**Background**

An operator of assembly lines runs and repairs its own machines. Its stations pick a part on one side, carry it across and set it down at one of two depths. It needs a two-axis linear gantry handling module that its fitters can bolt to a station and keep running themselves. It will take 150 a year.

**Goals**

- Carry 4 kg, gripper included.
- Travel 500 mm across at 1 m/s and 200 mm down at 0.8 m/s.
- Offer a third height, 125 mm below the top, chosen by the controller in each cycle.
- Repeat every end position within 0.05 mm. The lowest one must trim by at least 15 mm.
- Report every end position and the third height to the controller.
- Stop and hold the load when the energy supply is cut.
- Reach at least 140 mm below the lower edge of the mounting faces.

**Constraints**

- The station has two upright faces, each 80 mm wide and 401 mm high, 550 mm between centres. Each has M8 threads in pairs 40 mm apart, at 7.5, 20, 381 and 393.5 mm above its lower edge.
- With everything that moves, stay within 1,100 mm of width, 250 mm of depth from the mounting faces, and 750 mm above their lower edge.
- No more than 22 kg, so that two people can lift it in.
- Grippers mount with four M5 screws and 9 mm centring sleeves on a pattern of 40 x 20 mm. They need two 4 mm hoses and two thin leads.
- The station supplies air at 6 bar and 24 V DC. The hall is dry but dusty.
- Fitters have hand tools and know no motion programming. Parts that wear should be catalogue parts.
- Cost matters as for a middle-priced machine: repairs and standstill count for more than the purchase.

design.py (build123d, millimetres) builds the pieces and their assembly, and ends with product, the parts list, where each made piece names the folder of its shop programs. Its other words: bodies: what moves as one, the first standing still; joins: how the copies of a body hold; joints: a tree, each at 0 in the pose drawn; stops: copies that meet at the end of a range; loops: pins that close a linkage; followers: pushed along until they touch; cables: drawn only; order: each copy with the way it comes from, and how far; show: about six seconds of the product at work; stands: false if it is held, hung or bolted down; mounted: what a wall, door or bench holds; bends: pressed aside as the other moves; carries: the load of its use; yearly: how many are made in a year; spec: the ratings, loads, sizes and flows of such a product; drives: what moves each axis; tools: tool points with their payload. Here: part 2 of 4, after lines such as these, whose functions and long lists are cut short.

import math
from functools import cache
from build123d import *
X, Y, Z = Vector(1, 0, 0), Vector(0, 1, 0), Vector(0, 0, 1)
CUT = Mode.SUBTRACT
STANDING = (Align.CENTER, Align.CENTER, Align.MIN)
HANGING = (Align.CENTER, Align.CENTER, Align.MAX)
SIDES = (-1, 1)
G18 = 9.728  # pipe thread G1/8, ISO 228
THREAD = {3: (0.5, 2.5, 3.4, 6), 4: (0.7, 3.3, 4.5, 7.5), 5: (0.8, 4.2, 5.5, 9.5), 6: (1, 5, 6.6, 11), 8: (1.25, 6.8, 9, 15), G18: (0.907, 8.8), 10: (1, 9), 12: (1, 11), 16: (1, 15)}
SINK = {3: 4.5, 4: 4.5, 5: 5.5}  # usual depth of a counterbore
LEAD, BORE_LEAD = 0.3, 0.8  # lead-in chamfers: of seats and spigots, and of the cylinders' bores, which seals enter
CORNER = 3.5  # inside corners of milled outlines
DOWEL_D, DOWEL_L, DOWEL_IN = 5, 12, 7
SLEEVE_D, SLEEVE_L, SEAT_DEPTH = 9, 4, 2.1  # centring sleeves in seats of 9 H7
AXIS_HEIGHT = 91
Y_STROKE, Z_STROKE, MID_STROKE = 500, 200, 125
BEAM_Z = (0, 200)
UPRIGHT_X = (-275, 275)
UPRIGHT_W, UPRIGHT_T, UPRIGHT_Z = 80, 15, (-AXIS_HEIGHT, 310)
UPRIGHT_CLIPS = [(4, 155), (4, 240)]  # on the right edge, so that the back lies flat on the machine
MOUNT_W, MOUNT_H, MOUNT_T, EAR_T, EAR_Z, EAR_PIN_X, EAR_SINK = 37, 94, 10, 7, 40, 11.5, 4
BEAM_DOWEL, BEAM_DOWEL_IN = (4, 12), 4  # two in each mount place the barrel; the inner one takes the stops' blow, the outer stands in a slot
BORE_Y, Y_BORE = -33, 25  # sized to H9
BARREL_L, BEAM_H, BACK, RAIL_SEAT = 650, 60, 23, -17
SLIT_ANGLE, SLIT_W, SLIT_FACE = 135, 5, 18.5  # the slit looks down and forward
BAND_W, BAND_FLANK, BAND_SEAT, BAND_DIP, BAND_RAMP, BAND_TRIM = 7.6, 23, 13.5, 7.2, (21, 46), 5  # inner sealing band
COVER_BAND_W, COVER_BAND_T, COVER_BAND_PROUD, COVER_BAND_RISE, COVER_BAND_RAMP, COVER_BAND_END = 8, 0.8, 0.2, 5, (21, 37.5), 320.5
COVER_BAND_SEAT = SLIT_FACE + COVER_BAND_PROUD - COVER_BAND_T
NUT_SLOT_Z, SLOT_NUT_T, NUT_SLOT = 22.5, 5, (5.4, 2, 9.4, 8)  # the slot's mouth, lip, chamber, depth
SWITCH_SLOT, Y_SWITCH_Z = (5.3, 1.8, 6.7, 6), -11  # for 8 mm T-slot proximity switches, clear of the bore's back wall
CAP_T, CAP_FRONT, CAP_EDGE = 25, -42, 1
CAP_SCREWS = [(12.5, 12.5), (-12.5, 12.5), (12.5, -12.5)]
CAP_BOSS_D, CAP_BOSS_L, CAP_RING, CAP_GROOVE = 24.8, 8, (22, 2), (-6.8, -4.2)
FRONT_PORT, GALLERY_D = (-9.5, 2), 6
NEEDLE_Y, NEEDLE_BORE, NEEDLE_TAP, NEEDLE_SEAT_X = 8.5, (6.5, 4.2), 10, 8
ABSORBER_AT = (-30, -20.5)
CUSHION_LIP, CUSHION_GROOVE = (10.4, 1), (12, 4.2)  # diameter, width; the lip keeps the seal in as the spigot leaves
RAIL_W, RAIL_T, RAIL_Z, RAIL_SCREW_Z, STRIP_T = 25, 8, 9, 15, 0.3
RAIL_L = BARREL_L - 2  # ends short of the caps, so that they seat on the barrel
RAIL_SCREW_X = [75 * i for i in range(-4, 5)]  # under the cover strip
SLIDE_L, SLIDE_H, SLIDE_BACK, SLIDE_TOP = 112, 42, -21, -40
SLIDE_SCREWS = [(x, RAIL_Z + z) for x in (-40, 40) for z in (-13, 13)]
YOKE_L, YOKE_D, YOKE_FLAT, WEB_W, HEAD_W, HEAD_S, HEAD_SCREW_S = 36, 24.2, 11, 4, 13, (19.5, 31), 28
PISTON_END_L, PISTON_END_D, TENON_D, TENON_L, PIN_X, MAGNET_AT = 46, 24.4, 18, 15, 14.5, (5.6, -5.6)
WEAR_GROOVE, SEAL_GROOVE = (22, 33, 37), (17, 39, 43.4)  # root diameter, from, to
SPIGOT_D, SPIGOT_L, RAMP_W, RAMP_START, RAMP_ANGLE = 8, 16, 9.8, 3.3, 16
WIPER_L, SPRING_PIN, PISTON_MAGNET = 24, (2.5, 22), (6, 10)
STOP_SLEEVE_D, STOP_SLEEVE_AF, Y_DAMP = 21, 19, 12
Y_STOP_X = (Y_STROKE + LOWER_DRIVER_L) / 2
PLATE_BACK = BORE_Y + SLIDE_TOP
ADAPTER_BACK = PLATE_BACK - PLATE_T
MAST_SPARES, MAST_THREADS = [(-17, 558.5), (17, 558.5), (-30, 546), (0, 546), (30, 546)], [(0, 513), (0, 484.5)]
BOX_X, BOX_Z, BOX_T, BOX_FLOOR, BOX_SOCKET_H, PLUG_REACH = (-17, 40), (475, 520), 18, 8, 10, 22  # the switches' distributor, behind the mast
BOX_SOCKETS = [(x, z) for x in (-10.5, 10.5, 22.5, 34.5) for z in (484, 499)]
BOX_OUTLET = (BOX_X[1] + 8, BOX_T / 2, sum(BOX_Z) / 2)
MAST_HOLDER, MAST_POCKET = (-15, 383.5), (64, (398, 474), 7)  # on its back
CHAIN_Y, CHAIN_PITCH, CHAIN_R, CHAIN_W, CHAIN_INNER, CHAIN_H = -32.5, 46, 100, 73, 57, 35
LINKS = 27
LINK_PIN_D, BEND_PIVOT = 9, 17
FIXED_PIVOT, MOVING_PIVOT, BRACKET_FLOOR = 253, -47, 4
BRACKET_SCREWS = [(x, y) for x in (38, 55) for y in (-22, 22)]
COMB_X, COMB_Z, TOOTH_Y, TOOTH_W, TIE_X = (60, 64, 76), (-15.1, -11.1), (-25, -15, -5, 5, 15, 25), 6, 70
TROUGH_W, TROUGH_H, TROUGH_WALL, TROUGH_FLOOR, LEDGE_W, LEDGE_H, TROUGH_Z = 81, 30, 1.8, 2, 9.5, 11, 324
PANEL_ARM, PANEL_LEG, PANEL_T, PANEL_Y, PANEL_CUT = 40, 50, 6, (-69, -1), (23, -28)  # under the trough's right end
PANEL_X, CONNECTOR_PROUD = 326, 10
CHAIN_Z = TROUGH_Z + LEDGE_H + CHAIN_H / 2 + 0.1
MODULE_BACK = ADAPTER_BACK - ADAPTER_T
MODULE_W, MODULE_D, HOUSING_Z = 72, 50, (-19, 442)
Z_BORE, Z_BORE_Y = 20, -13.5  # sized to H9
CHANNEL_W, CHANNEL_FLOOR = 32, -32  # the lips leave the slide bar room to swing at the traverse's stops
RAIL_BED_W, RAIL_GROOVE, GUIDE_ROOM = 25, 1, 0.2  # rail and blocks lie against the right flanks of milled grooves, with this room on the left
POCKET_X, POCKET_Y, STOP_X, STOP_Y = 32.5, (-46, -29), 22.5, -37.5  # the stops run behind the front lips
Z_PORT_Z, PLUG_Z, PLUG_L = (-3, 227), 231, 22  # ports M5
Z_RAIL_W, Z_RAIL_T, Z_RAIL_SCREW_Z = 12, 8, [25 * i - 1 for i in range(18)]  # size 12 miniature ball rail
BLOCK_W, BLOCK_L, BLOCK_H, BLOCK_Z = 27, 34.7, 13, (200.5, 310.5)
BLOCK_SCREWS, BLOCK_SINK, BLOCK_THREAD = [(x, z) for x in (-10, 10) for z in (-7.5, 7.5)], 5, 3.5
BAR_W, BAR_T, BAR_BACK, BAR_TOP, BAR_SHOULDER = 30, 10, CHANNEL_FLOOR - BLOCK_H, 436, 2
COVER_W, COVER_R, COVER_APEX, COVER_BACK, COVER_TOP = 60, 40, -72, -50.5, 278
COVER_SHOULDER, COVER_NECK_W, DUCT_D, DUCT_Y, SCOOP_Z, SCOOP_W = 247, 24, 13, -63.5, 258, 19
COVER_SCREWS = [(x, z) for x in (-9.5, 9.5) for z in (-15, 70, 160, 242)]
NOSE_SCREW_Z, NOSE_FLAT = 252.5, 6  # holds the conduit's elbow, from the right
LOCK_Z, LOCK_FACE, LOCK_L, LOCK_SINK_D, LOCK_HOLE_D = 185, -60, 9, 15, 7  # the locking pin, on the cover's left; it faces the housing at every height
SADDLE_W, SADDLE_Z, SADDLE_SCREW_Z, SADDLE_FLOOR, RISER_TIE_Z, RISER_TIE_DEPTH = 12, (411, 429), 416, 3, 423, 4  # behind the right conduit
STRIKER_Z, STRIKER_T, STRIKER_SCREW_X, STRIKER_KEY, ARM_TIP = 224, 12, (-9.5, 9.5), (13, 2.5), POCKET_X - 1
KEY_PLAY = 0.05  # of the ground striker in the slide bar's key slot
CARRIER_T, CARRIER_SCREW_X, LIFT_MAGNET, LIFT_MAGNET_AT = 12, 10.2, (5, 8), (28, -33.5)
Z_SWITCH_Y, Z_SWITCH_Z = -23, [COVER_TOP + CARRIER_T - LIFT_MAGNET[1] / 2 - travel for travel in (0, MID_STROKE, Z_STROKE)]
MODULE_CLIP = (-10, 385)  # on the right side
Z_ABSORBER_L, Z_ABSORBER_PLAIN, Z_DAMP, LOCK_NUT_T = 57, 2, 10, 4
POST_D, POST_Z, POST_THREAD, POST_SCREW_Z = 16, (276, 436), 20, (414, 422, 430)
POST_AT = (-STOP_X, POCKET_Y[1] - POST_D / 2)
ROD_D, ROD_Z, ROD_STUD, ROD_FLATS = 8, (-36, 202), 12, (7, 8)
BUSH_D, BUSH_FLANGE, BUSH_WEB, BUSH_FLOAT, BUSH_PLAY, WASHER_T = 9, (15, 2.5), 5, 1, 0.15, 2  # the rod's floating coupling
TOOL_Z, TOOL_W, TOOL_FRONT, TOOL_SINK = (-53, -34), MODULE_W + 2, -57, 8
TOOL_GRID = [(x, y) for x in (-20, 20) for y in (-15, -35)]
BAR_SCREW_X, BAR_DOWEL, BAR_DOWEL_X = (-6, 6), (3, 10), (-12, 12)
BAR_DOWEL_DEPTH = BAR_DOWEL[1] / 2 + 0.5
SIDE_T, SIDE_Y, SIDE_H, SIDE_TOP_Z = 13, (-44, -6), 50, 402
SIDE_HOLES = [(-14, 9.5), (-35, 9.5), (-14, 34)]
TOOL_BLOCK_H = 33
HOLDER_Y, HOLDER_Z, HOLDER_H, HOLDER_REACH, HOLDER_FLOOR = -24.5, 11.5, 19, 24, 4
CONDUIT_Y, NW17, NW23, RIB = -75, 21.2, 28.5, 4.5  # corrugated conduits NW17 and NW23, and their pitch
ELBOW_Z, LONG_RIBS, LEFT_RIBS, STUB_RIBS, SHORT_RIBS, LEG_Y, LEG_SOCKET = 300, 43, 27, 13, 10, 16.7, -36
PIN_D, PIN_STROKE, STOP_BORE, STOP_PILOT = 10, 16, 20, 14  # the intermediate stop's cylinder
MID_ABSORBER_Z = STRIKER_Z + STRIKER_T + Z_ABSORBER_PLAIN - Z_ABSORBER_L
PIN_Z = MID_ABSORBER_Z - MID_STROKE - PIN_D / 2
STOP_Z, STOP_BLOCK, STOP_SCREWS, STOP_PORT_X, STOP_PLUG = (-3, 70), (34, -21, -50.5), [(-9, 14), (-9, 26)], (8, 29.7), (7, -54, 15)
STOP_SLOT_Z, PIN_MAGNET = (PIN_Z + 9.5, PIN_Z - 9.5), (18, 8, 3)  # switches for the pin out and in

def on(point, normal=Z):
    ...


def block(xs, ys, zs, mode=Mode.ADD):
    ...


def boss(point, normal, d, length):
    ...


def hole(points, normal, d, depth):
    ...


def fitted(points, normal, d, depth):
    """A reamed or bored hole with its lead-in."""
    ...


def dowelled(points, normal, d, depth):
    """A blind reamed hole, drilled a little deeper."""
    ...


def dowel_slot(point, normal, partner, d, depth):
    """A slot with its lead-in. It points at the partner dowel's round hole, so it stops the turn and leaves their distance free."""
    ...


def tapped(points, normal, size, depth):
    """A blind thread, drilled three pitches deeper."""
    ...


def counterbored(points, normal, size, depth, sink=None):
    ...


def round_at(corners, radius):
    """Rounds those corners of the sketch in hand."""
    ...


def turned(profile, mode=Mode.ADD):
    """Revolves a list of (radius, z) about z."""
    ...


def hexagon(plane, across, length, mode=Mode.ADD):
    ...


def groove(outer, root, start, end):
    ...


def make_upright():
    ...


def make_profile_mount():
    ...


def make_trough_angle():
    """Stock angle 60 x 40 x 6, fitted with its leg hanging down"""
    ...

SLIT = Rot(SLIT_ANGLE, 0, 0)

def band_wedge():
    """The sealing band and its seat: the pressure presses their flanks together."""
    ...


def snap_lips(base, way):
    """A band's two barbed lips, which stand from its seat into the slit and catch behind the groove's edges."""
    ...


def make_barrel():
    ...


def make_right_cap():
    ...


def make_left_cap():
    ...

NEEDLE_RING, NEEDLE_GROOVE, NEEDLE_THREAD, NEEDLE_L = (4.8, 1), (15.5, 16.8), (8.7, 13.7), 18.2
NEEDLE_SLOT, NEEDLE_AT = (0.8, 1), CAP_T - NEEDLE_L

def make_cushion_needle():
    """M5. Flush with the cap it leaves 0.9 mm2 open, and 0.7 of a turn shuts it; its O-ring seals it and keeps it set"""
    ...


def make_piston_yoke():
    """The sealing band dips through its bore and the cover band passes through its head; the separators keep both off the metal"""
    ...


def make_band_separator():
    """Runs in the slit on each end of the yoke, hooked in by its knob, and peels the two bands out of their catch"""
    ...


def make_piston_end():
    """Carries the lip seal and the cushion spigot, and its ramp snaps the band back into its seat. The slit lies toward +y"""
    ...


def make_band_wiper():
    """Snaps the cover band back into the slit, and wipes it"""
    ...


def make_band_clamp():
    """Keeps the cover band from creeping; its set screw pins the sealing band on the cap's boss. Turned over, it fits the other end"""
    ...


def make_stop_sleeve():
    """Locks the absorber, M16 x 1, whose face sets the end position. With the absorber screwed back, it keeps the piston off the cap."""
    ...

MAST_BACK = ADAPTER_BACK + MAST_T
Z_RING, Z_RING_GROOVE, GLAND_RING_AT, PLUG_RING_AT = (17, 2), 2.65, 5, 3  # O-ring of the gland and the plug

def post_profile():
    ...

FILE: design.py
def make_stop_post():
    """Holds the upper absorber. The screw in the top cap sets its height and takes the blow; three set screws clamp it to the pocket's wall"""
    with BuildPart() as part:
        turned(post_profile())
        tapped([(0, 0, 0)], -Z, 12, POST_THREAD)
    return part.part


def block_screws():
    return [(x, middle + z) for middle in BLOCK_Z for x, z in BLOCK_SCREWS]


def make_slide_bar():
    """The two ball blocks are pushed against the right flank of the groove in its back, which lines them up."""
    front, back = BAR_BACK - BAR_T, BAR_BACK + BAR_SHOULDER
    with BuildPart() as part:
        block((-BAR_W / 2, BAR_W / 2), (front, back), (TOOL_Z[1], BAR_TOP))
        block((-BLOCK_W / 2 - GUIDE_ROOM, BLOCK_W / 2), (BAR_BACK, back), (TOOL_Z[1], BAR_TOP), CUT)
        block((-BAR_W, BAR_W), (BAR_BACK - STRIKER_KEY[1], back), (STRIKER_Z, STRIKER_Z + STRIKER_T + KEY_PLAY), CUT)
        counterbored([(x, front, z) for x, z in block_screws() + [(CARRIER_SCREW_X, COVER_TOP + CARRIER_T / 2)]], -Y, 3, BAR_T, BLOCK_SINK)
        counterbored([(x, front, STRIKER_Z + STRIKER_T / 2) for x in STRIKER_SCREW_X], -Y, 4, BAR_T)
        counterbored([(x, BAR_BACK, z) for x, z in COVER_SCREWS], Y, 4, BAR_T)
        hole([(0, front, SADDLE_SCREW_Z)], -Y, 4, BAR_T)
        tapped([(x, BAR_BACK - BAR_T / 2, TOOL_Z[1]) for x in BAR_SCREW_X], -Z, 5, 11)
        dowelled([(x, BAR_BACK - BAR_T / 2, TOOL_Z[1]) for x in BAR_DOWEL_X], -Z, BAR_DOWEL[0], BAR_DOWEL_DEPTH)
    return part.part


def round_the_bed():
    """Where what is on the slide steps from the housing's pocket over the rail's bed."""
    return [(RAIL_BED_W / 2 + 4, POCKET_Y[1] - 1), (RAIL_BED_W / 2, CHANNEL_FLOOR - RAIL_GROOVE - 1)]


def make_striker():
    """Keyed into the slide bar; its arms run in the housing's pockets, between the absorbers. 30 HRC as sold, ground to its thickness"""
    back, rail, key, seat = POCKET_Y[1] - 1, Z_RAIL_W / 2 + 0.6, STRIKER_KEY[0], BAR_BACK - STRIKER_KEY[1]
    with BuildPart() as part:
        with BuildSketch():
            Polygon((0, seat), (key, seat), (key, BAR_BACK), (ARM_TIP, BAR_BACK), (ARM_TIP, back), *round_the_bed(), (0, round_the_bed()[1][1]), align=None)
            round_at(round_the_bed()[1:], CORNER)
            round_at([(key, BAR_BACK)], 2)
            mirror(about=Plane.YZ)
            with Locations((0, CHANNEL_FLOOR)):
                RectangleRounded(2 * rail, 2 * (Z_RAIL_T + 1), 2, mode=CUT)
        extrude(amount=STRIKER_T, dir=Z)
        hole([(STOP_X, STOP_Y, STRIKER_T)], Z, 12, STRIKER_T)  # M12 x 1
        hole([(ARM_TIP, STOP_Y, STRIKER_T / 2)], X, 3, ARM_TIP - STOP_X)  # its set screw
        tapped([(x, seat, STRIKER_T / 2) for x in STRIKER_SCREW_X], -Y, 4, 10.1)
    return part.part


def make_magnet_carrier():
    """In the slide bar's groove, against its shoulder; holds the magnet 12 from the three switches, clear of steel"""
    inner, side, arm, (step, bed) = Z_RAIL_W / 2 + 1, BLOCK_W / 2, BAR_BACK + BAR_SHOULDER + 2, round_the_bed()
    with BuildPart() as part:
        with BuildSketch():
            Polygon((inner, BAR_BACK), (side, BAR_BACK), (side, arm), (ARM_TIP, arm), (ARM_TIP, step[1]), step, bed, (inner, bed[1]), align=None)
            round_at([(side, arm), bed], 2)
        extrude(amount=CARRIER_T, dir=Z)
        tapped([(CARRIER_SCREW_X, BAR_BACK, CARRIER_T / 2)], -Y, 3, 8)
        hole([(*LIFT_MAGNET_AT, CARRIER_T)], Z, LIFT_MAGNET[0] + 0.1, LIFT_MAGNET[1])
        hole([(STOP_X, STOP_Y, CARRIER_T)], Z, 5, CARRIER_T)  # for the key to the middle absorber
    return part.part


def cover_section():
    with BuildSketch() as section:
        with Locations((0, COVER_APEX + COVER_R)):
            Circle(COVER_R)
        with Locations((0, COVER_BACK)):
            Rectangle(COVER_W, COVER_R, align=(Align.CENTER, Align.MAX), mode=Mode.INTERSECT)
        with Locations((0, BAR_BACK)):
            Rectangle(BAR_W + 0.4, BAR_T, align=(Align.CENTER, Align.MAX), mode=CUT)
        with Locations((0, DUCT_Y)):
            Circle(DUCT_D / 2, mode=CUT)
    return section.sketch


def make_arched_cover():
    """Stiffens the slide bar, and its duct leads the gripper's hoses down."""
    neck, half = COVER_NECK_W / 2, COVER_W / 2
    with BuildPart() as part:
        extrude(Plane.XY.offset(TOOL_Z[1]) * cover_section(), amount=COVER_TOP - TOOL_Z[1], dir=Z)
        with BuildSketch(Plane.XY.offset(COVER_SHOULDER)):
            Polygon((neck, COVER_APEX), (half + 1, COVER_APEX), (half + 1, COVER_BACK + 1), (neck + 10.5, COVER_BACK + 1), (neck, COVER_BACK - 9.5), align=None)
            round_at([(neck, COVER_BACK - 9.5)], 7)
            mirror(about=Plane.YZ)
        extrude(amount=COVER_TOP - COVER_SHOULDER, dir=Z, mode=CUT)
        with BuildSketch(Plane.XY.offset(SCOOP_Z)):
            with Locations((0, DUCT_Y + DUCT_D / 2 + 1)):
                RectangleRounded(SCOOP_W, COVER_R, SCOOP_W / 2 - 0.5, align=(Align.CENTER, Align.MAX))
        extrude(amount=COVER_TOP - SCOOP_Z, mode=CUT)
        tapped([(x, BAR_BACK - BAR_T, z) for x, z in COVER_SCREWS], Y, 4, 8)
        hole([(half, DUCT_Y, NOSE_SCREW_Z)], X, 4, half)
        hole([(-STOP_X, COVER_APEX, LOCK_Z)], -Y, LOCK_SINK_D, LOCK_FACE - COVER_APEX)
        hole([(-STOP_X, LOCK_FACE, LOCK_Z)], -Y, 10, COVER_BACK - LOCK_FACE)  # M10 x 1
    return part.part


def tool_dowels():
    """The slot and the round hole for the slide bar"""
    return [(x, BAR_BACK - BAR_T / 2, TOOL_Z[1] - TOOL_Z[0]) for x in BAR_DOWEL_X]


def make_tool_plate():
    thick, half = TOOL_Z[1] - TOOL_Z[0], TOOL_W / 2
    with BuildPart() as part:
        with BuildSketch():
            Polygon((-half, -0.5), (-half, -MODULE_D), (-COVER_W / 2, -MODULE_D), (-COVER_W / 2, TOOL_FRONT),
                    (COVER_W / 2, TOOL_FRONT), (COVER_W / 2, -MODULE_D), (half, -MODULE_D), (half, -0.5), align=None)
            round_at([(s * COVER_W / 2, -MODULE_D) for s in SIDES], CORNER)
        extrude(amount=thick, dir=Z)
        grid = [(x, y, 0) for x, y in TOOL_GRID]
        tapped(grid, -Z, 5, 13)
        fitted(grid, -Z, SLEEVE_D, SEAT_DEPTH)
        counterbored([(x, BAR_BACK - BAR_T / 2, 0) for x in BAR_SCREW_X], -Z, 5, thick, TOOL_SINK)
        slot, partner = tool_dowels()
        dowelled([partner], Z, BAR_DOWEL[0], BAR_DOWEL_DEPTH)
        dowel_slot(slot, Z, partner, BAR_DOWEL[0], BAR_DOWEL_DEPTH)
        recess, room = TOOL_Z[1] - ROD_Z[0] + BUSH_FLANGE[1], BUSH_FLANGE[0] + 2 * BUSH_FLOAT
        hole([(0, Z_BORE_Y, thick)], Z, BUSH_D + 2 * BUSH_FLOAT, thick)
        hole([(0, Z_BORE_Y, thick)], Z, room, recess)
        hole([(0, Z_BORE_Y, 0)], -Z, room, thick - recess - BUSH_WEB)
        for s in SIDES:
            tapped([(s * half, y, z) for y, z in SIDE_HOLES[:2]], s * X, 4, 9)
    return part.part


def side_blank(way, height):
    with BuildSketch() as shape:
        with Locations((way * SIDE_T / 2, sum(SIDE_Y) / 2)):
            Rectangle(SIDE_T, SIDE_Y[1] - SIDE_Y[0])
    extrude(shape.sketch, amount=height)


SIDE_RIB = (3, 5)


def make_side_plate():
    """Carries a conduit holder, which its rib keeps from turning."""
    rib = HOLDER_Z + HOLDER_H / 2 + 0.1
    with BuildPart() as part:
        side_blank(-1, SIDE_H)
        block((-SIDE_T - SIDE_RIB[0], 0), SIDE_Y, (rib, rib + SIDE_RIB[1]))
        counterbored([(-SIDE_T, y, z) for y, z in SIDE_HOLES], -X, 4, SIDE_T)
        hole([(-SIDE_T, HOLDER_Y, HOLDER_Z)], -X, 5, SIDE_T)
    return part.part


def make_tool_block():
    """The second place for a conduit holder, on the tool plate's right."""
    with BuildPart() as part:
        side_blank(1, TOOL_BLOCK_H)
        counterbored([(SIDE_T, y, z) for y, z in SIDE_HOLES[:2]], X, 4, SIDE_T)
        hole([(SIDE_T, HOLDER_Y, HOLDER_Z)], X, 5, SIDE_T)
    return part.part


STOP_BODY_T, STOP_EAR_T, STOP_FIN, STOP_DEPTH, STOP_GLAND_L, STOP_FLANGE = 14, 8, (19, -59), 31.5, 7, (22, 1.2)


def make_stop_body():
    """The intermediate stop's cylinder; x = 0 lies on the housing's side."""
    (bottom, top), (length, back, front), half = STOP_Z, STOP_BLOCK, STOP_BORE / 2 + 5
    with BuildPart() as part:
        with BuildSketch(Plane.YZ):
            Polygon((back, bottom), (back, top), (front, top), (front, 32), (STOP_PLUG[1], 27), (STOP_PLUG[1], bottom), align=None)
            round_at([(front, 32)], 7)
        extrude(amount=STOP_BODY_T, dir=X)
        with BuildSketch(Plane.YZ):
            Polygon((front, bottom), (back, bottom), (back, 4), (back + 4, 8), (-3, 8), (-3, 31), (back + 4, 31), (back, 35), (back, top), (front, top), align=None)
            round_at([(back, 4), (back, 35), (back + 4, 8), (back + 4, 31)], 6.5)
        extrude(amount=STOP_EAR_T, dir=X)
        block((STOP_BODY_T, STOP_FIN[0]), (STOP_FIN[1], back), STOP_Z)
        block((0, length), (front, back), (PIN_Z - half, PIN_Z + half))
        hole([(0, STOP_Y, PIN_Z)], -X, STOP_FLANGE[0] + 0.5, STOP_FLANGE[1])
        fitted([(STOP_FLANGE[1], STOP_Y, PIN_Z)], -X, STOP_BORE, STOP_DEPTH - STOP_FLANGE[1])
        with BuildSketch(Plane.YZ) as slots:
            mouth, lip, chamber, depth = SWITCH_SLOT
            with Locations(*[(back, z) for z in STOP_SLOT_Z]):
                Rectangle(depth, chamber, align=(Align.MAX, Align.CENTER))
                Rectangle(lip, chamber, align=(Align.MAX, Align.CENTER), mode=CUT)
                Rectangle(2 * lip, mouth)
        extrude(slots.sketch, amount=length, dir=X, mode=CUT)
        ports = [(x, back, PIN_Z) for x in STOP_PORT_X]
        hole(ports, Y, 5, 4.5)
        hole(ports, Y, THREAD[5][1], 5.7)
        hole(ports, Y, 2, back - STOP_Y)
        counterbored([(STOP_EAR_T, y, z) for y, z in STOP_SCREWS], X, 4, STOP_EAR_T)
        tapped([STOP_PLUG], -Y, 8, 14)
    return part.part


STOP_RING, PIN_RING, SMALL_GROOVE = (17.5, 1.5), (9.5, 1.5), 2
STOP_RING_AT, PIN_RING_AT = (3.2, STOP_GLAND_L + PIN_STROKE + 2.1), 2  # on the gland and on the pin's piston; in the gland
PIN_TIP, PIN_PLAY, PIN_MAGNET_X = POCKET_X - MODULE_W / 2, 0.05, STOP_DEPTH - PIN_MAGNET[2] - LEAD


def stop_gland_profile():
    r, pilot, bush, wall = STOP_BORE / 2 - 0.02, STOP_PILOT / 2 - 0.02, PIN_D / 2, MODULE_W / 2 - POCKET_X
    flange, thick = STOP_FLANGE
    return [(bush, -wall), (pilot - LEAD, -wall), (pilot, LEAD - wall), (pilot, 0), (flange / 2, 0), (flange / 2, thick), (r, thick),
            *groove(2 * r, STOP_RING[0], STOP_RING_AT[0], STOP_RING_AT[0] + SMALL_GROOVE), (r, STOP_GLAND_L - LEAD),
            (r - LEAD, STOP_GLAND_L), (bush + 0.5, STOP_GLAND_L), (bush, STOP_GLAND_L - 0.5), *groove(PIN_D, PIN_D + 2.4, PIN_RING_AT + SMALL_GROOVE, PIN_RING_AT)]


def make_stop_gland():
    with BuildPart() as part:
        turned(stop_gland_profile())
    return part.part


def stop_pin_profile(stock=0):
    r, piston, tail, tip, face = (PIN_D - PIN_PLAY) / 2 + stock, STOP_BORE / 2 - 0.08, PIN_MAGNET[1] / 2 - 0.05, PIN_TIP, STOP_GLAND_L + PIN_STROKE
    return [(0, tip), (r - stock - 0.5, tip), (r, tip + stock + 0.5), (r, face - 0.4 + stock), (r + 0.4 - stock, face), (7, face), (7, face + 1), (piston, face + 1),
            *groove(2 * piston, STOP_RING[0], STOP_RING_AT[1], STOP_RING_AT[1] + SMALL_GROOVE),
            (piston, PIN_MAGNET_X - LEAD), (piston - LEAD, PIN_MAGNET_X), (tail, PIN_MAGNET_X), (tail - 0.5, PIN_MAGNET_X + 0.5), (tail - 0.5, STOP_DEPTH), (0, STOP_DEPTH)]


def make_stop_pin():
    """Pin and piston in one, hardened and ground. It reaches right under the middle absorber, whose collar rests on it on both sides of the plunger"""
    with BuildPart() as part:
        turned(stop_pin_profile())
    return part.part


def make_conduit_elbow():
    """Its nose sweeps back into the cover's duct, where a set screw meets its flat. The way through is 10 clear: two 4 mm hoses and two leads."""
    seat, floor, offset, throat = COVER_TOP - ELBOW_Z, SCOOP_Z - ELBOW_Z, DUCT_Y - CONDUIT_Y, 10
    nose = [(2, 9, 11, seat), (3.1, 9, 12.1, seat - 8), (5.8, 8.3, 10.8, seat - 14), (offset, DUCT_D / 2 + 0.3, DUCT_D / 2 + 0.4, floor)]  # middle, half width, half depth, height
    with BuildPart() as part:
        turned([(0, -9), (14.5, -9), (14.5, 27), (13.5, 28), (0, 28)])
        hexagon(Plane.XY.offset(seat), 26.2, -9 - seat)
        for y, width, depth, z in nose:
            with BuildSketch(Plane((0, y, z))):
                Ellipse(depth, width, rotation=90)
        loft(ruled=True)
        boss((0, offset, floor), -Z, DUCT_D - 0.3, 12)
        block((NOSE_FLAT, DUCT_D), (0, 2 * offset), [NOSE_SCREW_Z - ELBOW_Z + s * 2.2 for s in SIDES], CUT)
        with Locations((0, 0, 8)), PolarLocations(14.5, 4):
            Box(2.4, 10, 3, align=STANDING, mode=CUT)
        socket((0, 0, 0), Z, NW17, 25)
        for y, z, d in ((0, 0, 16), (0, -8, 16), (offset, floor, throat), (offset, floor - 12, throat)):
            with BuildSketch(Plane((0, y, z))):
                Circle(d / 2)
        loft(ruled=True, mode=CUT)
    return part.part


# Bought parts.
@cache
def make_screw(size, length):
    """ISO 4762"""
    head, key = {3: (5.5, 2.5), 4: (7, 3), 5: (8.5, 4), 8: (13, 6)}[size]
    with BuildPart() as part:
        Cylinder(size / 2, length, align=HANGING)
        Cylinder(head / 2, size, align=STANDING)
        chamfer(edges().sort_by(Axis.Z)[-1], size / 10)
        hexagon(Plane.XY.offset(size), key, -0.55 * size, CUT)
    return part.part


@cache
def make_button_screw(size, length):
    """ISO 7380"""
    head, key = {3: (5.7, 2), 5: (9.5, 3)}[size]
    with BuildPart() as part:
        turned([(0, -length), (size / 2, -length), (size / 2, 0), (head / 2, 0), (head / 2, 0.08 * size), (0.45 * head, 0.22 * size), (0.25 * head, 0.55 * size), (0, 0.55 * size)])
        hexagon(Plane.XY.offset(0.55 * size), key, -0.35 * size, CUT)
    return part.part


def make_grub(d, length, key):
    with BuildPart() as part:
        Cylinder(d / 2, length, align=HANGING)
        hexagon(Plane.XY, key, -0.4 * length, CUT)
    return part.part


@cache
def make_pin(d, length):
    with BuildPart() as part:
        Cylinder(d / 2, length, align=STANDING)
        chamfer(edges().filter_by(GeomType.CIRCLE), min(d / 10, length / 15))
    return part.part


def make_ring(outer, inner, length):
    with BuildPart() as part:
        Cylinder(outer / 2, length, align=STANDING)
        Cylinder(inner / 2, length, align=STANDING, mode=CUT)
    return part.part


def make_o_ring(bore, cord):
    with BuildPart() as part:
        Torus((bore + cord) / 2, cord / 2)
    return part.part


def make_lip_seal(outer, inner, length, flare=(0.55, 0)):
    """A U-cup, open toward +z; its lips stand a little proud of bore and root."""
    o, i, wall = outer / 2, inner / 2, (outer - inner) / 7
    with BuildPart() as part:
        turned([(i, 0), (o - 0.2, 0), (o + flare[0], length), (o + flare[0] - wall, length), (o - 1.3 * wall, length / 2),
                (i + 1.3 * wall, length / 2), (i + wall, length), (i - flare[1], length)])
    return part.part


def make_lock_nut():
    with BuildPart() as part:
        hexagon(Plane.XY, 14, LOCK_NUT_T)
        Cylinder(6, LOCK_NUT_T, align=STANDING, mode=CUT)
    return part.part


def make_locking_pin():
    """An index plunger, shown parked: its pin of 5 lies inside the thread, and springs 5 out when the knob is turned back"""
    with BuildPart() as part:
        boss((0, 0, 0), -Z, 10, LOCK_L)
        hexagon(Plane.XY, 12, 10)
        turned([(0, 10), (4, 10), (4, 16), (9, 16), (9, 26), (8, 27), (0, 27)])
    return part.part


def make_absorber(d, length, plain, stroke, key=None):
    """Its stop face is z = 0; the plunger stands out toward +z. Its plain end has a socket for a key, or else flats."""
    with BuildPart() as part:
        turned([(0, -length), (d / 2 - 1.5, -length), (d / 2 - 1, 0.5 - length), (d / 2 - 1, plain - length - 1), (d / 2, plain - length), (d / 2, -0.5), (d / 2 - 0.5, 0), (0, 0)])
        hole([(0, 0, 0)], Z, d / 2 + 0.06, stroke + 10.5)
        if key:
            hexagon(Plane.XY.offset(-length), key, key, CUT)
        else:
            for s in SIDES:
                block((-d, d), (s * (d / 2 - 1.6), s * d), (-length, plain - length - 2), CUT)
    return part.part


def make_plunger(d, stroke):
    """Stands out by its stroke, on the absorber's own spring"""
    with BuildPart() as part:
        turned([(0, -10), (d / 4, -10), (d / 4, stroke - 0.5), (d / 4 - 0.5, stroke), (0, stroke)])
    return part.part


def rail_outline(grow):
    """The wide rail with its two raceways, grown all round."""
    with BuildSketch() as shape:
        with Locations((RAIL_SEAT, RAIL_Z)):
            Rectangle(RAIL_T + grow, RAIL_W + 2 * grow, align=(Align.MAX, Align.CENTER))
        with Locations(*[(RAIL_SEAT - 5.2, RAIL_Z + s * RAIL_W / 2) for s in SIDES]):
            Circle(1.1 - grow, mode=CUT)
    return Plane.YZ * shape.sketch


def strip_outline(grow):
    with BuildSketch() as shape:
        with Locations((RAIL_SEAT - RAIL_T, RAIL_Z)):
            Rectangle(1.2, RAIL_W, align=(Align.MIN, Align.CENTER))
            with Locations((STRIP_T + grow, 0)):
                Polygon((0, -RAIL_W / 2 + STRIP_T), (1.2, -RAIL_W / 2 + 3 * STRIP_T), (1.2, RAIL_W / 2 - 3 * STRIP_T), (0, RAIL_W / 2 - STRIP_T), align=None, mode=CUT)
    return Plane.YZ * shape.sketch


def make_guide_rail():
    with BuildPart() as part:
        extrude(rail_outline(0), amount=RAIL_L / 2, both=True, dir=X)
        extrude(strip_outline(0), amount=RAIL_L / 2, both=True, dir=X, mode=CUT)
        counterbored([(x, RAIL_SEAT - RAIL_T, RAIL_SCREW_Z) for x in RAIL_SCREW_X], -Y, 4, RAIL_T)
    return part.part


def make_rail_strip():
    with BuildPart() as part:
        extrude(strip_outline(0), amount=RAIL_L / 2, both=True, dir=X)
    return part.part


def make_ball_slide():
    with BuildPart() as part:
        block((-SLIDE_L / 2, SLIDE_L / 2), (SLIDE_TOP, SLIDE_BACK), (RAIL_Z - SLIDE_H / 2, RAIL_Z + SLIDE_H / 2))
        chamfer(edges().filter_by(Axis.X).group_by(Axis.Y)[-1], 2.2)
        extrude(rail_outline(0.04), amount=SLIDE_L, both=True, dir=X, mode=CUT)
        hole([(x, SLIDE_TOP, z) for x, z in SLIDE_SCREWS], -Y, 5, 10)
    return part.part


def make_sealing_band():
    with BuildSketch(Plane.YZ) as section:
        Polygon(*band_wedge(), align=None)
        Polygon(*snap_lips(BAND_SEAT, 1), align=None)
        Circle(Y_BORE / 2, mode=CUT)
    half = [(BAND_RAMP[0], -BAND_DIP), (BAND_RAMP[1], 0), (BARREL_L / 2, 0)]
    with BuildPart() as part:
        loft([Pos(x, 0, z) * section.sketch for x, z in [(-x, z) for x, z in half[::-1]] + half], ruled=True)
        for s in SIDES:  # its lips are trimmed off under the anchor screws
            block((s * (BARREL_L / 2 - BAND_TRIM), s * BARREL_L), (-SLIT_W, SLIT_W), (BAND_SEAT, SLIT_FACE), CUT)
    return part.part


def make_cover_band():
    with BuildSketch(Plane.YZ) as section:
        with Locations((0, COVER_BAND_SEAT)):
            Rectangle(COVER_BAND_W, COVER_BAND_T, align=(Align.CENTER, Align.MIN))
        Polygon(*snap_lips(COVER_BAND_SEAT, -1), align=None)
    half = [(COVER_BAND_RAMP[0], COVER_BAND_RISE), (COVER_BAND_RAMP[1], 0), (COVER_BAND_END, 0)]
    with BuildPart() as part:
        loft([Pos(x, 0, z) * section.sketch for x, z in [(-x, z) for x, z in half[::-1]] + half], ruled=True)
    return part.part


def make_slot_nut():
    with BuildPart() as part:
        Box(16, NUT_SLOT[2] - 0.4, SLOT_NUT_T, align=HANGING)
        hole([(0, 0, 0)], Z, 5, SLOT_NUT_T)
    return part.part


SWITCH_L, SWITCH_NUT_T, SWITCH_TONGUE = 29, 3, -3.2


def make_switch():
    """Drops into its slot from the front, and lies flush: the slot's mouth is x = 0."""
    mouth, _, chamber, depth = SWITCH_SLOT
    with BuildPart() as part:
        block((-depth, 0), (0.1 - mouth / 2, mouth / 2 - 0.1), (-SWITCH_L / 2, SWITCH_L / 2))
        block((SWITCH_TONGUE, 0), (-mouth, mouth), (-chamber / 2, chamber / 2), CUT)
    return part.part


def make_switch_nut():
    """A quarter turn brings its wings under the slot's lips; its screw then presses the switch on the slot's floor."""
    _, lip, chamber, _ = SWITCH_SLOT
    with BuildPart() as part:
        with BuildSketch(Plane.YZ.offset(-lip)):
            SlotOverall(chamber - 0.3, 4.8)
        extrude(amount=lip - SWITCH_NUT_T)
        boss((0, 0, 0), -X, 4.6, lip)
        hole([(0, 0, 0)], X, 3, SWITCH_NUT_T)
    return part.part


CLIP_D, SMALL_CLIP_D, CLIP_TAB = 17, 5.2, 2


def clip_eye(d):
    return -d / 2 - 4.8, d / 2 + 1


def make_p_clip(d):
    """Its screw stands at the origin; the lines pass along y."""
    x, z = clip_eye(d)
    with BuildPart() as part:
        with BuildSketch(Plane.XZ):
            with Locations((x, 0)):
                Rectangle(4 - x, CLIP_TAB, align=Align.MIN)
            with Locations((x, z)):
                Circle(d / 2 + 1)
                Circle(d / 2, mode=CUT)
        extrude(amount=5, both=True)
        hole([(0, 0, CLIP_TAB)], Z, THREAD[4][2], CLIP_TAB)
    return part.part


def make_cable_tie(height):
    """Round a tooth of a chain bracket, whose top is z = 0, and the lines on it."""
    tooth = COMB_Z[1] - COMB_Z[0]
    with BuildPart() as part:
        with BuildSketch(Plane.YZ):
            with Locations((0, (height - tooth) / 2)):
                RectangleRounded(TOOTH_W + 2, height + tooth + 2, 1.5)
                Rectangle(TOOTH_W, height + tooth, mode=CUT)
        extrude(amount=1.25, both=True)
        block((-2.2, 2.2), (-2.2, 2.2), (height + 0.5, height + 3.5))
    return part.part


def make_fitting(size, d, outlet, reach, hose, length, ways=(1,)):
    """A swivelling push-in elbow or tee: its thread toward -z, its outlets along x."""
    stud, bore = {5: (3.2, 2.6), G18: (5.5, 5)}[size]
    with BuildPart() as part:
        boss((0, 0, 0), -Z, size, stud)
        boss((0, 0, 0), Z, d, outlet + d / 2)
        hexagon(Plane.XY.offset(outlet + d / 2), d - 3, length - outlet - d / 2)
        for s in ways:
            boss((0, 0, outlet), s * X, d - 0.4, reach)
        hole([(0, 0, outlet + bore / 2)], Z, bore, outlet + bore / 2 + stud)
        for s in ways:
            hole([(s * reach, 0, outlet)], s * X, bore - 0.2, reach)
            hole([(s * reach, 0, outlet)], s * X, hose, 0.6 * reach)
    return part.part


def make_throttle_fitting():
    """Exhaust throttle and piloted check valve in one: its needle lies opposite the hose, its pilot port M5 on top"""
    _, d, outlet, *_, length = THROTTLE
    with BuildPart() as part:
        add(make_fitting(*THROTTLE))
        boss((0, 0, outlet), -X, d / 2, d)
        hole([(0, 0, length)], Z, 5, 4.5)
    return part.part


def make_feed_valve():
    """Piloted check valve for one of the traverse's feeds: its hose and its pilot's leave on one side, the hand vent is on top"""
    _, d, outlet, *_, length = FEED_VALVE
    pilot, reach, hose = outlet + d, *SMALL_ELBOW[3:5]
    with BuildPart() as part:
        add(make_fitting(*FEED_VALVE))
        boss((0, 0, pilot), X, d / 2 + 1, reach)
        boss((0, 0, length), Z, 5, 1.5)
        hole([(reach, 0, pilot)], X, hose, 8)
    return part.part


def z_rail_outline(grow):
    with BuildSketch() as shape:
        with Locations((0, CHANNEL_FLOOR)):
            Rectangle(Z_RAIL_W + 2 * grow, Z_RAIL_T + grow, align=(Align.CENTER, Align.MAX))
        with Locations(*[(s * Z_RAIL_W / 2, CHANNEL_FLOOR - 5.5) for s in SIDES]):
            Circle(1.2 - grow, mode=CUT)
    return shape.sketch


def make_lift_rail():
    with BuildPart() as part:
        extrude(Plane.XY.offset(HOUSING_Z[0] + 1) * z_rail_outline(0), amount=HOUSING_Z[1] - HOUSING_Z[0] - 2, dir=Z)
        counterbored([(0, CHANNEL_FLOOR - Z_RAIL_T, z) for z in Z_RAIL_SCREW_Z], -Y, 3, Z_RAIL_T)
    return part.part


def make_ball_block():
    with BuildPart() as part:
        block((-BLOCK_W / 2, BLOCK_W / 2), (BAR_BACK, CHANNEL_FLOOR - 3), (-BLOCK_L / 2, BLOCK_L / 2))
        extrude(z_rail_outline(0.04), amount=BLOCK_L, both=True, dir=Z, mode=CUT)
        hole([(x, BAR_BACK, z) for x, z in BLOCK_SCREWS], -Y, 3, BLOCK_THREAD)
    return part.part


# The energy chain. A link has its pins at the origin and its eyes at -x; it bends toward +z.
def chain_side(outline, pin_at, eye_at):
    """Both side plates from one outline: an inner cheek with the pin, an outer one with the eye."""
    inner, outer, r = CHAIN_INNER / 2, CHAIN_W / 2, CHAIN_H / 2
    middle = (inner + outer) / 2
    for s in SIDES:
        plane = lambda y: Plane.XZ.offset(-s * y)
        extrude(plane(inner) * outline, amount=outer - inner, dir=s * Y)
        for at, start, end in ((pin_at, middle - 0.1, outer), (eye_at, inner, middle + 0.1)):
            if at is not None:
                with BuildSketch(plane(start)) as room:
                    with Locations((at, 0)):
                        Circle(r + 0.3)
                        Rectangle(16, 2 * CHAIN_H)
                extrude(room.sketch, amount=end - start, dir=s * Y, mode=CUT)
        if pin_at is not None:
            boss((pin_at, s * inner, 0), s * Y, LINK_PIN_D, outer - inner - 0.5)
        if eye_at is not None:
            hole([(eye_at, s * outer, 0)], s * Y, LINK_PIN_D + 0.2, outer - inner)


def make_chain_link():
    with BuildSketch() as outline:
        with Locations((-CHAIN_PITCH / 2, 0)):
            SlotCenterToCenter(CHAIN_PITCH, CHAIN_H)
    with BuildPart() as part:
        chain_side(outline.sketch, 0, -CHAIN_PITCH)
        for s in SIDES:
            block((-CHAIN_PITCH / 2 - 11, -CHAIN_PITCH / 2 + 11), (-CHAIN_INNER / 2, CHAIN_INNER / 2), (s * 12.5, s * CHAIN_H / 2))
        for s in SIDES:  # the inner crossbar's hinges and seams, and the slot for the screwdriver that opens it
            for x in (-11, 8):
                block((x - CHAIN_PITCH / 2, x + 3 - CHAIN_PITCH / 2), (s * CHAIN_INNER / 2, s * CHAIN_W), (CHAIN_H / 2 - 2, CHAIN_H), CUT)
            block((-CHAIN_PITCH / 2 - 8, -CHAIN_PITCH / 2 + 8), (s * CHAIN_INNER / 2, s * (CHAIN_INNER / 2 + 0.6)), (CHAIN_H / 2 - 1, CHAIN_H), CUT)
            block((-CHAIN_PITCH / 2 - 1, -CHAIN_PITCH / 2 + 1), (s * (CHAIN_W / 2 - 1.5), s * CHAIN_W), (2, 12), CUT)
    return part.part


def make_chain_bracket(with_pins):
    """End bracket with its tie comb."""
    r, floor = CHAIN_H / 2, -CHAIN_H / 2 - 0.1
    with BuildSketch() as outline:
        Polygon((0, -r), (58, -r), (58, floor + BRACKET_FLOOR), (33, -6), (33, 9), (19, r - 2), (0, r), align=None)
        Circle(r)
    with BuildPart() as part:
        chain_side(outline.sketch, 0 if with_pins else None, None if with_pins else 0)
        block((28, COMB_X[1]), (-CHAIN_INNER / 2, CHAIN_INNER / 2), (floor, floor + BRACKET_FLOOR))
        for y in TOOTH_Y:
            block(COMB_X[::2], (y - TOOTH_W / 2, y + TOOTH_W / 2), COMB_Z)
            for span in ((COMB_X[1], TIE_X - 1.4), (TIE_X + 1.4, COMB_X[2])):  # the tie lies between these
                block(span, (y - TOOTH_W / 2, y + TOOTH_W / 2), (COMB_Z[0] - 1.5, COMB_Z[0]))
        hole([(x, y, floor + BRACKET_FLOOR) for x, y in BRACKET_SCREWS], Z, THREAD[5][2], BRACKET_FLOOR)
    return part.part

def chain_pivots(travel):
    """The pivots (x, z) from the fixed end to the carriage: straight, round the bend, and straight back."""
    def laid(centre):
        straight = FIXED_PIVOT - centre

        def spot(s):
            turn = min(max((s - straight) / CHAIN_R, 0), math.pi)
            return (FIXED_PIVOT - min(s, straight) - CHAIN_R * math.sin(turn) + max(s - straight - math.pi * CHAIN_R, 0), CHAIN_Z + CHAIN_R * (1 - math.cos(turn)))
        runs = [0]
        for _ in range(LINKS):
            step = CHAIN_PITCH
            for _ in range(5):
                step += CHAIN_PITCH - math.dist(spot(runs[-1]), spot(runs[-1] + step))
            runs.append(runs[-1] + step)
        return [spot(s) for s in runs]
    centre = -BARREL_L / 2
    for _ in range(8):
        centre += (MOVING_PIVOT + travel - laid(centre)[-1][0]) / 2
    return laid(centre)


def chain_headings(travel):
    pivots = chain_pivots(travel)
    return [abs(math.degrees(math.atan2(b[1] - a[1], a[0] - b[0]))) for a, b in zip(pivots, pivots[1:])]


def chain_bends(travel):
    headings = chain_headings(travel)
    return [b - a for a, b in zip([0] + headings, headings + [180])]


def make_connector(size, line, electric=False):
    """Screws into the connector panel, whose face is z = 0: a push-in union, or a keyed plug on its cable"""
    inner = PANEL_T + 8
    with BuildPart() as part:
        boss((0, 0, 0), -Z, size, inner)
        boss((0, 0, 0), Z, size + 1, CONNECTOR_PROUD)
        hole([(0, 0, CONNECTOR_PROUD)], Z, line, CONNECTOR_PROUD - 1)
        hole([(0, 0, -inner)], -Z, size - 3 if electric else line, 8)
        if electric:
            block((-0.7, 0.7), (size / 2 - 2.5, size / 2 - 1), (1 - inner, 8 - inner))
        else:
            hexagon(Plane.XY.offset(-inner), 0.7 * line, inner + CONNECTOR_PROUD, CUT)
    return part.part


def make_distributor():
    """Gathers the carriage's switches into one cable; its foot is y = 0."""
    with BuildPart() as part:
        block(BOX_X, (0, BOX_T), BOX_Z)
        fillet(edges().filter_by(Axis.Y), 3)
        for x, z in BOX_SOCKETS:
            boss((x, BOX_T, z), Y, 10, BOX_SOCKET_H)
        hole([(x, BOX_T + BOX_SOCKET_H, z) for x, z in BOX_SOCKETS], Y, 8, 7)
        boss(BOX_OUTLET, -X, 10, BOX_OUTLET[0] - BOX_X[1])
        counterbored([(x, BOX_T, z) for x, z in MAST_THREADS], Y, 5, BOX_T, BOX_T - BOX_FLOOR)
    return part.part


def make_switch_plug():
    """M8, moulded on its switch's lead"""
    with BuildPart() as part:
        turned([(0, -6), (4, -6), (4, 0), (4.8, 0), (4.8, 12), (2.5, PLUG_REACH), (0, PLUG_REACH)])
    return part.part


# Conduits and their fittings. A barb in each socket catches behind the first rib.
def conduit_length(ribs):
    return ribs * RIB + 3


@cache
def make_conduit(d, ribs):
    crest, root = d / 2, d / 2 - 1.4
    with BuildPart() as part:
        outside = [(r, i * RIB + z) for i in range(ribs + 1) for r, z in ((root, 0), (crest, 0.7), (crest, 2.3), (root, 3))]
        turned([(root - 1, 0), *outside, (root - 1, conduit_length(ribs))])
    return part.part


CATCH = 3.75


def socket(point, normal, d, depth):
    hole([Vector(point) + normal * CATCH + normal * depth], normal, d + 0.2, depth - 0.6)
    hole([Vector(point) + normal * (CATCH + 0.6)], normal, d - 1, 1.2)
    hole([Vector(point) + normal * (CATCH - 0.6)], normal, d + 0.2, CATCH - 0.6)


def make_holder(d):
    """Its foot is z = 0; the conduit lies along y."""
    width = d + (15 if d == NW23 else 11)
    with BuildPart() as part:
        block((-width / 2, width / 2), (-HOLDER_H / 2, HOLDER_H / 2), (0, HOLDER_REACH + d / 2 + 2))
        for start, length, size in ((-HOLDER_H / 2, HOLDER_H / 2 - 0.6, d + 0.1), (-0.6, 1.2, d - 2), (0.6, HOLDER_H / 2, d + 0.1)):
            with BuildSketch(Plane.XZ.offset(-start)):
                with Locations((0, HOLDER_REACH)):
                    Circle(size / 2)
                    Rectangle(size if size < d else d + 0.1, d, align=(Align.CENTER, Align.MIN))
            extrude(amount=-length, mode=CUT)
        counterbored([(0, 0, HOLDER_REACH)], Z, 5, HOLDER_REACH, HOLDER_REACH - HOLDER_FLOOR)
        for s in SIDES:
            block((s * (width / 2 - 1.5), s * width), (-HOLDER_H, HOLDER_H), (HOLDER_REACH + d / 2 - 6, 2 * HOLDER_REACH), CUT)
            block((s * (width / 2 - 2.1), s * width), (-HOLDER_H, HOLDER_H), (HOLDER_REACH + d / 2 - 6, HOLDER_REACH + d / 2 - 4), CUT)
    return part.part


def make_holder_clip(d):
    width, top = d + (15 if d == NW23 else 11), HOLDER_REACH + d / 2
    with BuildPart() as part:
        with BuildSketch(Plane.XZ):
            Polygon((0, top + 0.05), (d / 2 - 1, top + 0.05), (d / 2 - 1, top + 2), (width / 2 - 1.5, top + 2), (width / 2 - 1.5, top - 4),
                    (width / 2 - 2.1, top - 4), (width / 2 - 1.5, top - 6), (width / 2, top - 6), (width / 2, top + 5.5), (0, top + 5.5), align=None)
            mirror(about=Plane.YZ)
        extrude(amount=HOLDER_H / 2, both=True)
    return part.part


def make_y_branch():
    with BuildPart() as part:
        turned([(0, -32), (13, -32), (16, -27), (16, 20), (17.2, 21), (17.2, 25), (0, 25)])
        for s in SIDES:
            boss((0, s * LEG_Y, -23), -Z, 24, 33)
            with Locations(Pos(0, s * LEG_Y, -23) * Rot(0, 0, 90)):
                Sphere(11.98)
        block((-4, 4), (-6, 6), (-50, -30))
        boss((-12, 0, -38), X, 9, 24)
        socket((0, 0, 0), Z, NW23, 22)
        hole([(0, 0, 0)], Z, 23, 24)
        for s in SIDES:
            socket((0, s * LEG_Y, LEG_SOCKET), -Z, NW17, 17)
            hole([(0, s * LEG_Y, -21)], Z, 16, 16)
            hole([(0, 0, -8)], Vector(0, -s * LEG_Y, 20), 12, 26)
        hole([(-12, 0, -38)], -X, 4.5, 24)
    return part.part


REDUCER_STEP = 21.5


def make_reducer():
    with BuildPart() as part:
        turned([(0, -16), (15.5, -16), (18, -13), (18, 6), (15, 7), (15, 19), (18, 21), (18, 39.5), (16, 42), (0, 42)])
        hexagon(Plane.XY.offset(8), 31, 12)
        with Locations((0, 0, -16)), PolarLocations(18, 24):
            Box(1, 1.6, 21, align=STANDING, mode=CUT)
        with Locations((0, 0, 28)), PolarLocations(18, 4):
            Box(3, 14, 3, align=STANDING, mode=CUT)
        socket((0, 0, 0), -Z, NW17, 13)
        socket((0, 0, REDUCER_STEP), Z, NW23, 17)
        hole([(0, 0, REDUCER_STEP)], Z, 16, REDUCER_STEP)
    return part.part


SADDLE_T = BAR_BACK - BAR_T - CONDUIT_Y - NW17 / 2


def make_tie_saddle():
    """Its foot is y = 0"""
    with BuildPart() as part:
        block((-SADDLE_W / 2, SADDLE_W / 2), (-SADDLE_T, 0), SADDLE_Z)
        block((-SADDLE_W, SADDLE_W), (RISER_TIE_DEPTH - SADDLE_T, RISER_TIE_DEPTH + 1.4 - SADDLE_T), (RISER_TIE_Z - 1.5, RISER_TIE_Z + 1.5), CUT)
        counterbored([(0, -SADDLE_T, SADDLE_SCREW_Z)], -Y, 4, SADDLE_T, SADDLE_T - SADDLE_FLOOR)
    return part.part


def make_riser_tie():
    """Round the right conduit and through its saddle, so that the reducer can't lean on the top cap"""
    r, back = NW17 / 2, NW17 / 2 + RISER_TIE_DEPTH
    with BuildPart() as part:
        with BuildSketch():
            for grow, mode in ((1, Mode.ADD), (0, CUT)):
                side = [((r + grow) * math.cos(math.radians(20)), (r + grow) * math.sin(math.radians(20))), (SADDLE_W / 2 + 0.4 + grow, back + grow)]
                Polygon(*side, *[(-x, y) for x, y in side[::-1]], align=None, mode=mode)
                Circle(r + grow, mode=mode)
        extrude(amount=1.25, both=True)
        block((r + 0.5, r + 3.5), (0, 4.4), (-2.2, 2.2))
    return part.part


# Places.
BASE = Pos(0, 0, AXIS_HEIGHT)
BEAMS = [BASE * Pos(0, BORE_Y, z) for z in BEAM_Z]
MOUNTS = [BASE * Pos(x, 0, z) for z in BEAM_Z for x in UPRIGHT_X]
CAP_ENDS = [(beam, s) for beam in BEAMS for s in SIDES]
PISTON_ENDS = [beam * SLIT * Plane((s * YOKE_L / 2, 0, 0), x_dir=s * Y, z_dir=s * X).location for beam, s in CAP_ENDS]
PLATE, ADAPTER, MAST, MODULE = (BASE * Pos(0, y, 0) for y in (PLATE_BACK, ADAPTER_BACK, MAST_BACK, MODULE_BACK))
CYLINDER = MODULE * Pos(0, Z_BORE_Y, 0)
TROUGH = BASE * Pos(0, CHAIN_Y, TROUGH_Z)
FIXED_END, MOVING_END = BASE * Pos(FIXED_PIVOT, CHAIN_Y, CHAIN_Z), BASE * Pos(MOVING_PIVOT, CHAIN_Y, CHAIN_Z + 2 * CHAIN_R)
CHAIN = [BASE * Pos(x, CHAIN_Y, z) * Rot(0, heading, 0) for (x, z), heading in zip(chain_pivots(0), chain_headings(0))]
Y_ABSORBER_L, Y_ABSORBER_PLAIN = 81, 16
Y_STOPS = [BEAMS[0] * on((s * Y_STOP_X, *ABSORBER_AT), -s * X) for s in SIDES]
Z_STOPS = [MODULE * on((*POST_AT, STRIKER_Z + STRIKER_T), -Z), MODULE * on((-STOP_X, STOP_Y, STRIKER_Z - Z_STROKE), Z), MODULE * on((STOP_X, STOP_Y, MID_ABSORBER_Z), -Z)]
STOP_BODY = MODULE * Pos(MODULE_W / 2, 0, 0)
STOP_AXIS = STOP_BODY * on((0, STOP_Y, PIN_Z), X)
SIDE_PLATES = [MODULE * Pos(-MODULE_W / 2, 0, SIDE_TOP_Z), MODULE * Pos(-TOOL_W / 2, 0, TOOL_Z[0])]
TOOL_BLOCK = MODULE * Pos(TOOL_W / 2, 0, TOOL_Z[0])
HOLDERS = [plate * Plane((-SIDE_T, HOLDER_Y, HOLDER_Z), x_dir=-Y, z_dir=-X).location for plate in SIDE_PLATES]
HOLDERS.append(MAST * Plane((MAST_HOLDER[0], 0, MAST_HOLDER[1]), x_dir=-X, z_dir=Y).location)
HELD = [Pos((holder * Pos(0, -CATCH, HOLDER_REACH)).position) for holder in HOLDERS]
BRANCH = HELD[0] * Pos(0, 0, -18 * RIB)
ELBOW = MODULE * Pos(0, CONDUIT_Y, ELBOW_Z)
REDUCER = ELBOW * Pos(0, 0, conduit_length(LONG_RIBS))
Z_PORTS = [MODULE * Plane((MODULE_W / 2, Z_BORE_Y, z), x_dir=Z, z_dir=X).location for z in Z_PORT_Z]
STOP_PORTS = [STOP_BODY * Plane((x, STOP_BLOCK[1], PIN_Z), x_dir=Z, z_dir=Y).location for x in STOP_PORT_X]
# Each beam reports one end by the magnet in its piston's trailing end; a second magnet would report it 46 early.
Y_SWITCH_X = (Y_STROKE - YOKE_L - PISTON_MAGNET[1]) / 2
SWITCHES = [beam * Plane((s * Y_SWITCH_X, BACK, Y_SWITCH_Z), x_dir=Y, z_dir=s * X).location for beam, s in zip(BEAMS, SIDES)] + [MODULE * Pos(MODULE_W / 2, Z_SWITCH_Y, z) for z in Z_SWITCH_Z]
SWITCHES += [STOP_BODY * Plane((x, STOP_BLOCK[1], z), x_dir=Y, z_dir=X).location for x, z in zip((PIN_MAGNET_X + PIN_MAGNET[2] / 2 - out for out in (PIN_STROKE - 1, 1)), STOP_SLOT_Z)]
PLUGS = [MAST * on((x, BOX_T + BOX_SOCKET_H, z), Y) for x, z in BOX_SOCKETS[3:]]
BEAM_PORTS = [beam * Plane((s * (BARREL_L + CAP_T) / 2, BACK, 0), x_dir=-Z, z_dir=Y).location for beam, s in CAP_ENDS]
FEED_PORTS = [BEAMS[0] * Plane((s * (BARREL_L / 2 + CAP_T), *FRONT_PORT), x_dir=-Z, z_dir=s * X).location for s in SIDES]
CLIP = MODULE * Plane((MODULE_W / 2, *MODULE_CLIP), x_dir=Y, z_dir=X).location
SMALL_CLIPS = [BASE * Plane((UPRIGHT_X[1] + UPRIGHT_W / 2, y, z), x_dir=-Y, z_dir=X).location for y, z in UPRIGHT_CLIPS]
LARGE_TIES, SMALL_TIES = ([end * Pos(TIE_X, y, COMB_Z[1]) for end in (FIXED_END, MOVING_END) for y in teeth] for teeth in (TOOTH_Y[:1] + TOOTH_Y[4:], TOOTH_Y[1:4]))
# Push-in fittings: thread, body, height of the outlet, its reach, hose, whole height.
THROTTLE, SMALL_ELBOW, BEAM_ELBOW, FEED_VALVE = (5, 12, 14, 20, 6, 24), (5, 8, 6, 14, 4, 12), (G18, 14, 11, 27, 8, 21), (G18, 14, 11, 27, 8, 34)
PILOTS = [port * Pos(0, 0, THROTTLE[-1]) for port in Z_PORTS]

if __name__ == "__main__":
    upright, mount, barrel, yoke, piston_end, wiper = make_upright(), make_profile_mount(), make_barrel(), make_piston_yoke(), make_piston_end(), make_band_wiper()
    left_cap, right_cap, needle, clamp, sleeve = make_left_cap(), make_right_cap(), make_cushion_needle(), make_band_clamp(), make_stop_sleeve()
    rail, strip, slide, band, cover_band = make_guide_rail(), make_rail_strip(), make_ball_slide(), make_sealing_band(), make_cover_band()
    wear_ring, lip_seal, cushion_seal = make_ring(Y_BORE - 0.08, WEAR_GROOVE[0], 3.9), make_lip_seal(Y_BORE, SEAL_GROOVE[0], 4.2), make_lip_seal(CUSHION_GROOVE[0], SPIGOT_D, 4, (0.3, 0.2))
    cap_ring, bore_ring, stop_ring = make_o_ring(*CAP_RING), make_o_ring(*Z_RING), make_o_ring(*STOP_RING)
    port_plug, slot_nut, switch, switch_nut = make_grub(G18, 6, 5), make_slot_nut(), make_switch(), make_switch_nut()
    y_absorber, y_plunger = make_absorber(16, Y_ABSORBER_L, Y_ABSORBER_PLAIN, Y_DAMP), make_plunger(16, Y_DAMP)
    z_absorber, z_plunger = make_absorber(12, Z_ABSORBER_L, Z_ABSORBER_PLAIN, Z_DAMP, key=4), make_plunger(12, Z_DAMP)
    angle, link, side_plate, ball_block, centring = make_trough_angle(), make_chain_link(), make_side_plate(), make_ball_block(), make_ring(SLEEVE_D, 6.4, SLEEVE_L)
    throttle, small_elbow, large_holder, large_clip = make_throttle_fitting(), make_fitting(*SMALL_ELBOW), make_holder(NW23), make_holder_clip(NW23)
    dowel, screw, separator, switch_plug = make_pin(DOWEL_D, DOWEL_L), make_screw, make_band_separator(), make_switch_plug()
    feed_valve, beam_elbow, large_tie, small_tie = make_feed_valve(), make_fitting(*BEAM_ELBOW), make_cable_tie(6), make_cable_tie(4)
    small_union, large_union, lead_socket = make_connector(10, 4), make_connector(12, 6), make_connector(10, 2.5, electric=True)
    in_panel = lambda y, z: BASE * on((PANEL_X, y, z), X)
    cap_face = lambda s, depth: s * (BARREL_L / 2 + depth)
    assembly = Compound(children=[
        *[BASE * Pos(x, 0, 0) * upright for x in UPRIGHT_X],  # Upright
        *[place * mount for place in MOUNTS],  # Profile mount
        *[place * on((s * EAR_PIN_X, DOWEL_IN, EAR_Z), -Y) * dowel for place in MOUNTS for s in SIDES],  # Mount dowel
        *[place * on((s * EAR_PIN_X, -MOUNT_T - BEAM_DOWEL_IN, 0), Y) * make_pin(*BEAM_DOWEL) for place in MOUNTS for s in SIDES],  # Beam dowel
        *[place * on((0, EAR_SINK - EAR_T, s * EAR_Z), -Y) * screw(5, 16) for place in MOUNTS for s in SIDES],  # Mount screw
        *[place * on((0, -SINK[5], s * NUT_SLOT_Z), Y) * screw(5, 12) for place in MOUNTS for s in SIDES],  # Slot screw
        *[place * Plane((0, -MOUNT_T - NUT_SLOT[1], s * NUT_SLOT_Z), x_dir=X, z_dir=Y).location * slot_nut for place in MOUNTS for s in SIDES],  # Slot nut
        *[beam * barrel for beam in BEAMS],  # Barrel
        *[beam * rail for beam in BEAMS],  # Guide rail
        *[beam * strip for beam in BEAMS],  # Rail strip
        *[beam * on((x, RAIL_SEAT - RAIL_T + SINK[4], RAIL_SCREW_Z), -Y) * screw(4, 10) for beam in BEAMS for x in RAIL_SCREW_X],  # Rail screw
        *[beam * slide for beam in BEAMS],  # Ball slide
        *[beam * Pos(-BARREL_L / 2, 0, 0) * left_cap for beam in BEAMS],  # Left cap
        *[beam * Pos(BARREL_L / 2, 0, 0) * right_cap for beam in BEAMS],  # Right cap
        *[beam * on((cap_face(s, CAP_T - SINK[4]), y, z), s * X) * screw(4, 30) for beam, s in CAP_ENDS for y, z in CAP_SCREWS],  # Cap screw
        *[beam * on((cap_face(s, sum(CAP_GROOVE) / 2), 0, 0), X) * cap_ring for beam, s in CAP_ENDS],  # Cap seal
        *[beam * on((cap_face(s, CUSHION_LIP[1] + CUSHION_GROOVE[1] - CAP_BOSS_L), 0, 0), -s * X) * cushion_seal for beam, s in CAP_ENDS],  # Cushion seal
        *[beam * on((cap_face(s, NEEDLE_AT), NEEDLE_Y, 0), s * X) * needle for beam, s in CAP_ENDS],  # Cushion needle
        *[beam * on((cap_face(s, NEEDLE_AT + sum(NEEDLE_GROOVE) / 2), NEEDLE_Y, 0), X) * make_o_ring(*NEEDLE_RING) for beam, s in CAP_ENDS],  # Needle seal
        *[beam * on((cap_face(s, CAP_T - 0.5), *FRONT_PORT), s * X) * port_plug for beam, s in CAP_ENDS[2:]],  # Port plug
        *[place * feed_valve for place in FEED_PORTS],  # Feed valve
        *[place * beam_elbow for place in [port * Rot(0, 0, 180) for port in BEAM_PORTS[:2]] + BEAM_PORTS[2:]],  # Beam fitting
        *[beam * SLIT * yoke for beam in BEAMS],  # Piston yoke
        *[place * piston_end for place in PISTON_ENDS],  # Piston end
        *[place * on((-SPRING_PIN[1] / 2, 0, PIN_X - YOKE_L / 2), X) * make_pin(*SPRING_PIN) for place in PISTON_ENDS],  # Piston pin
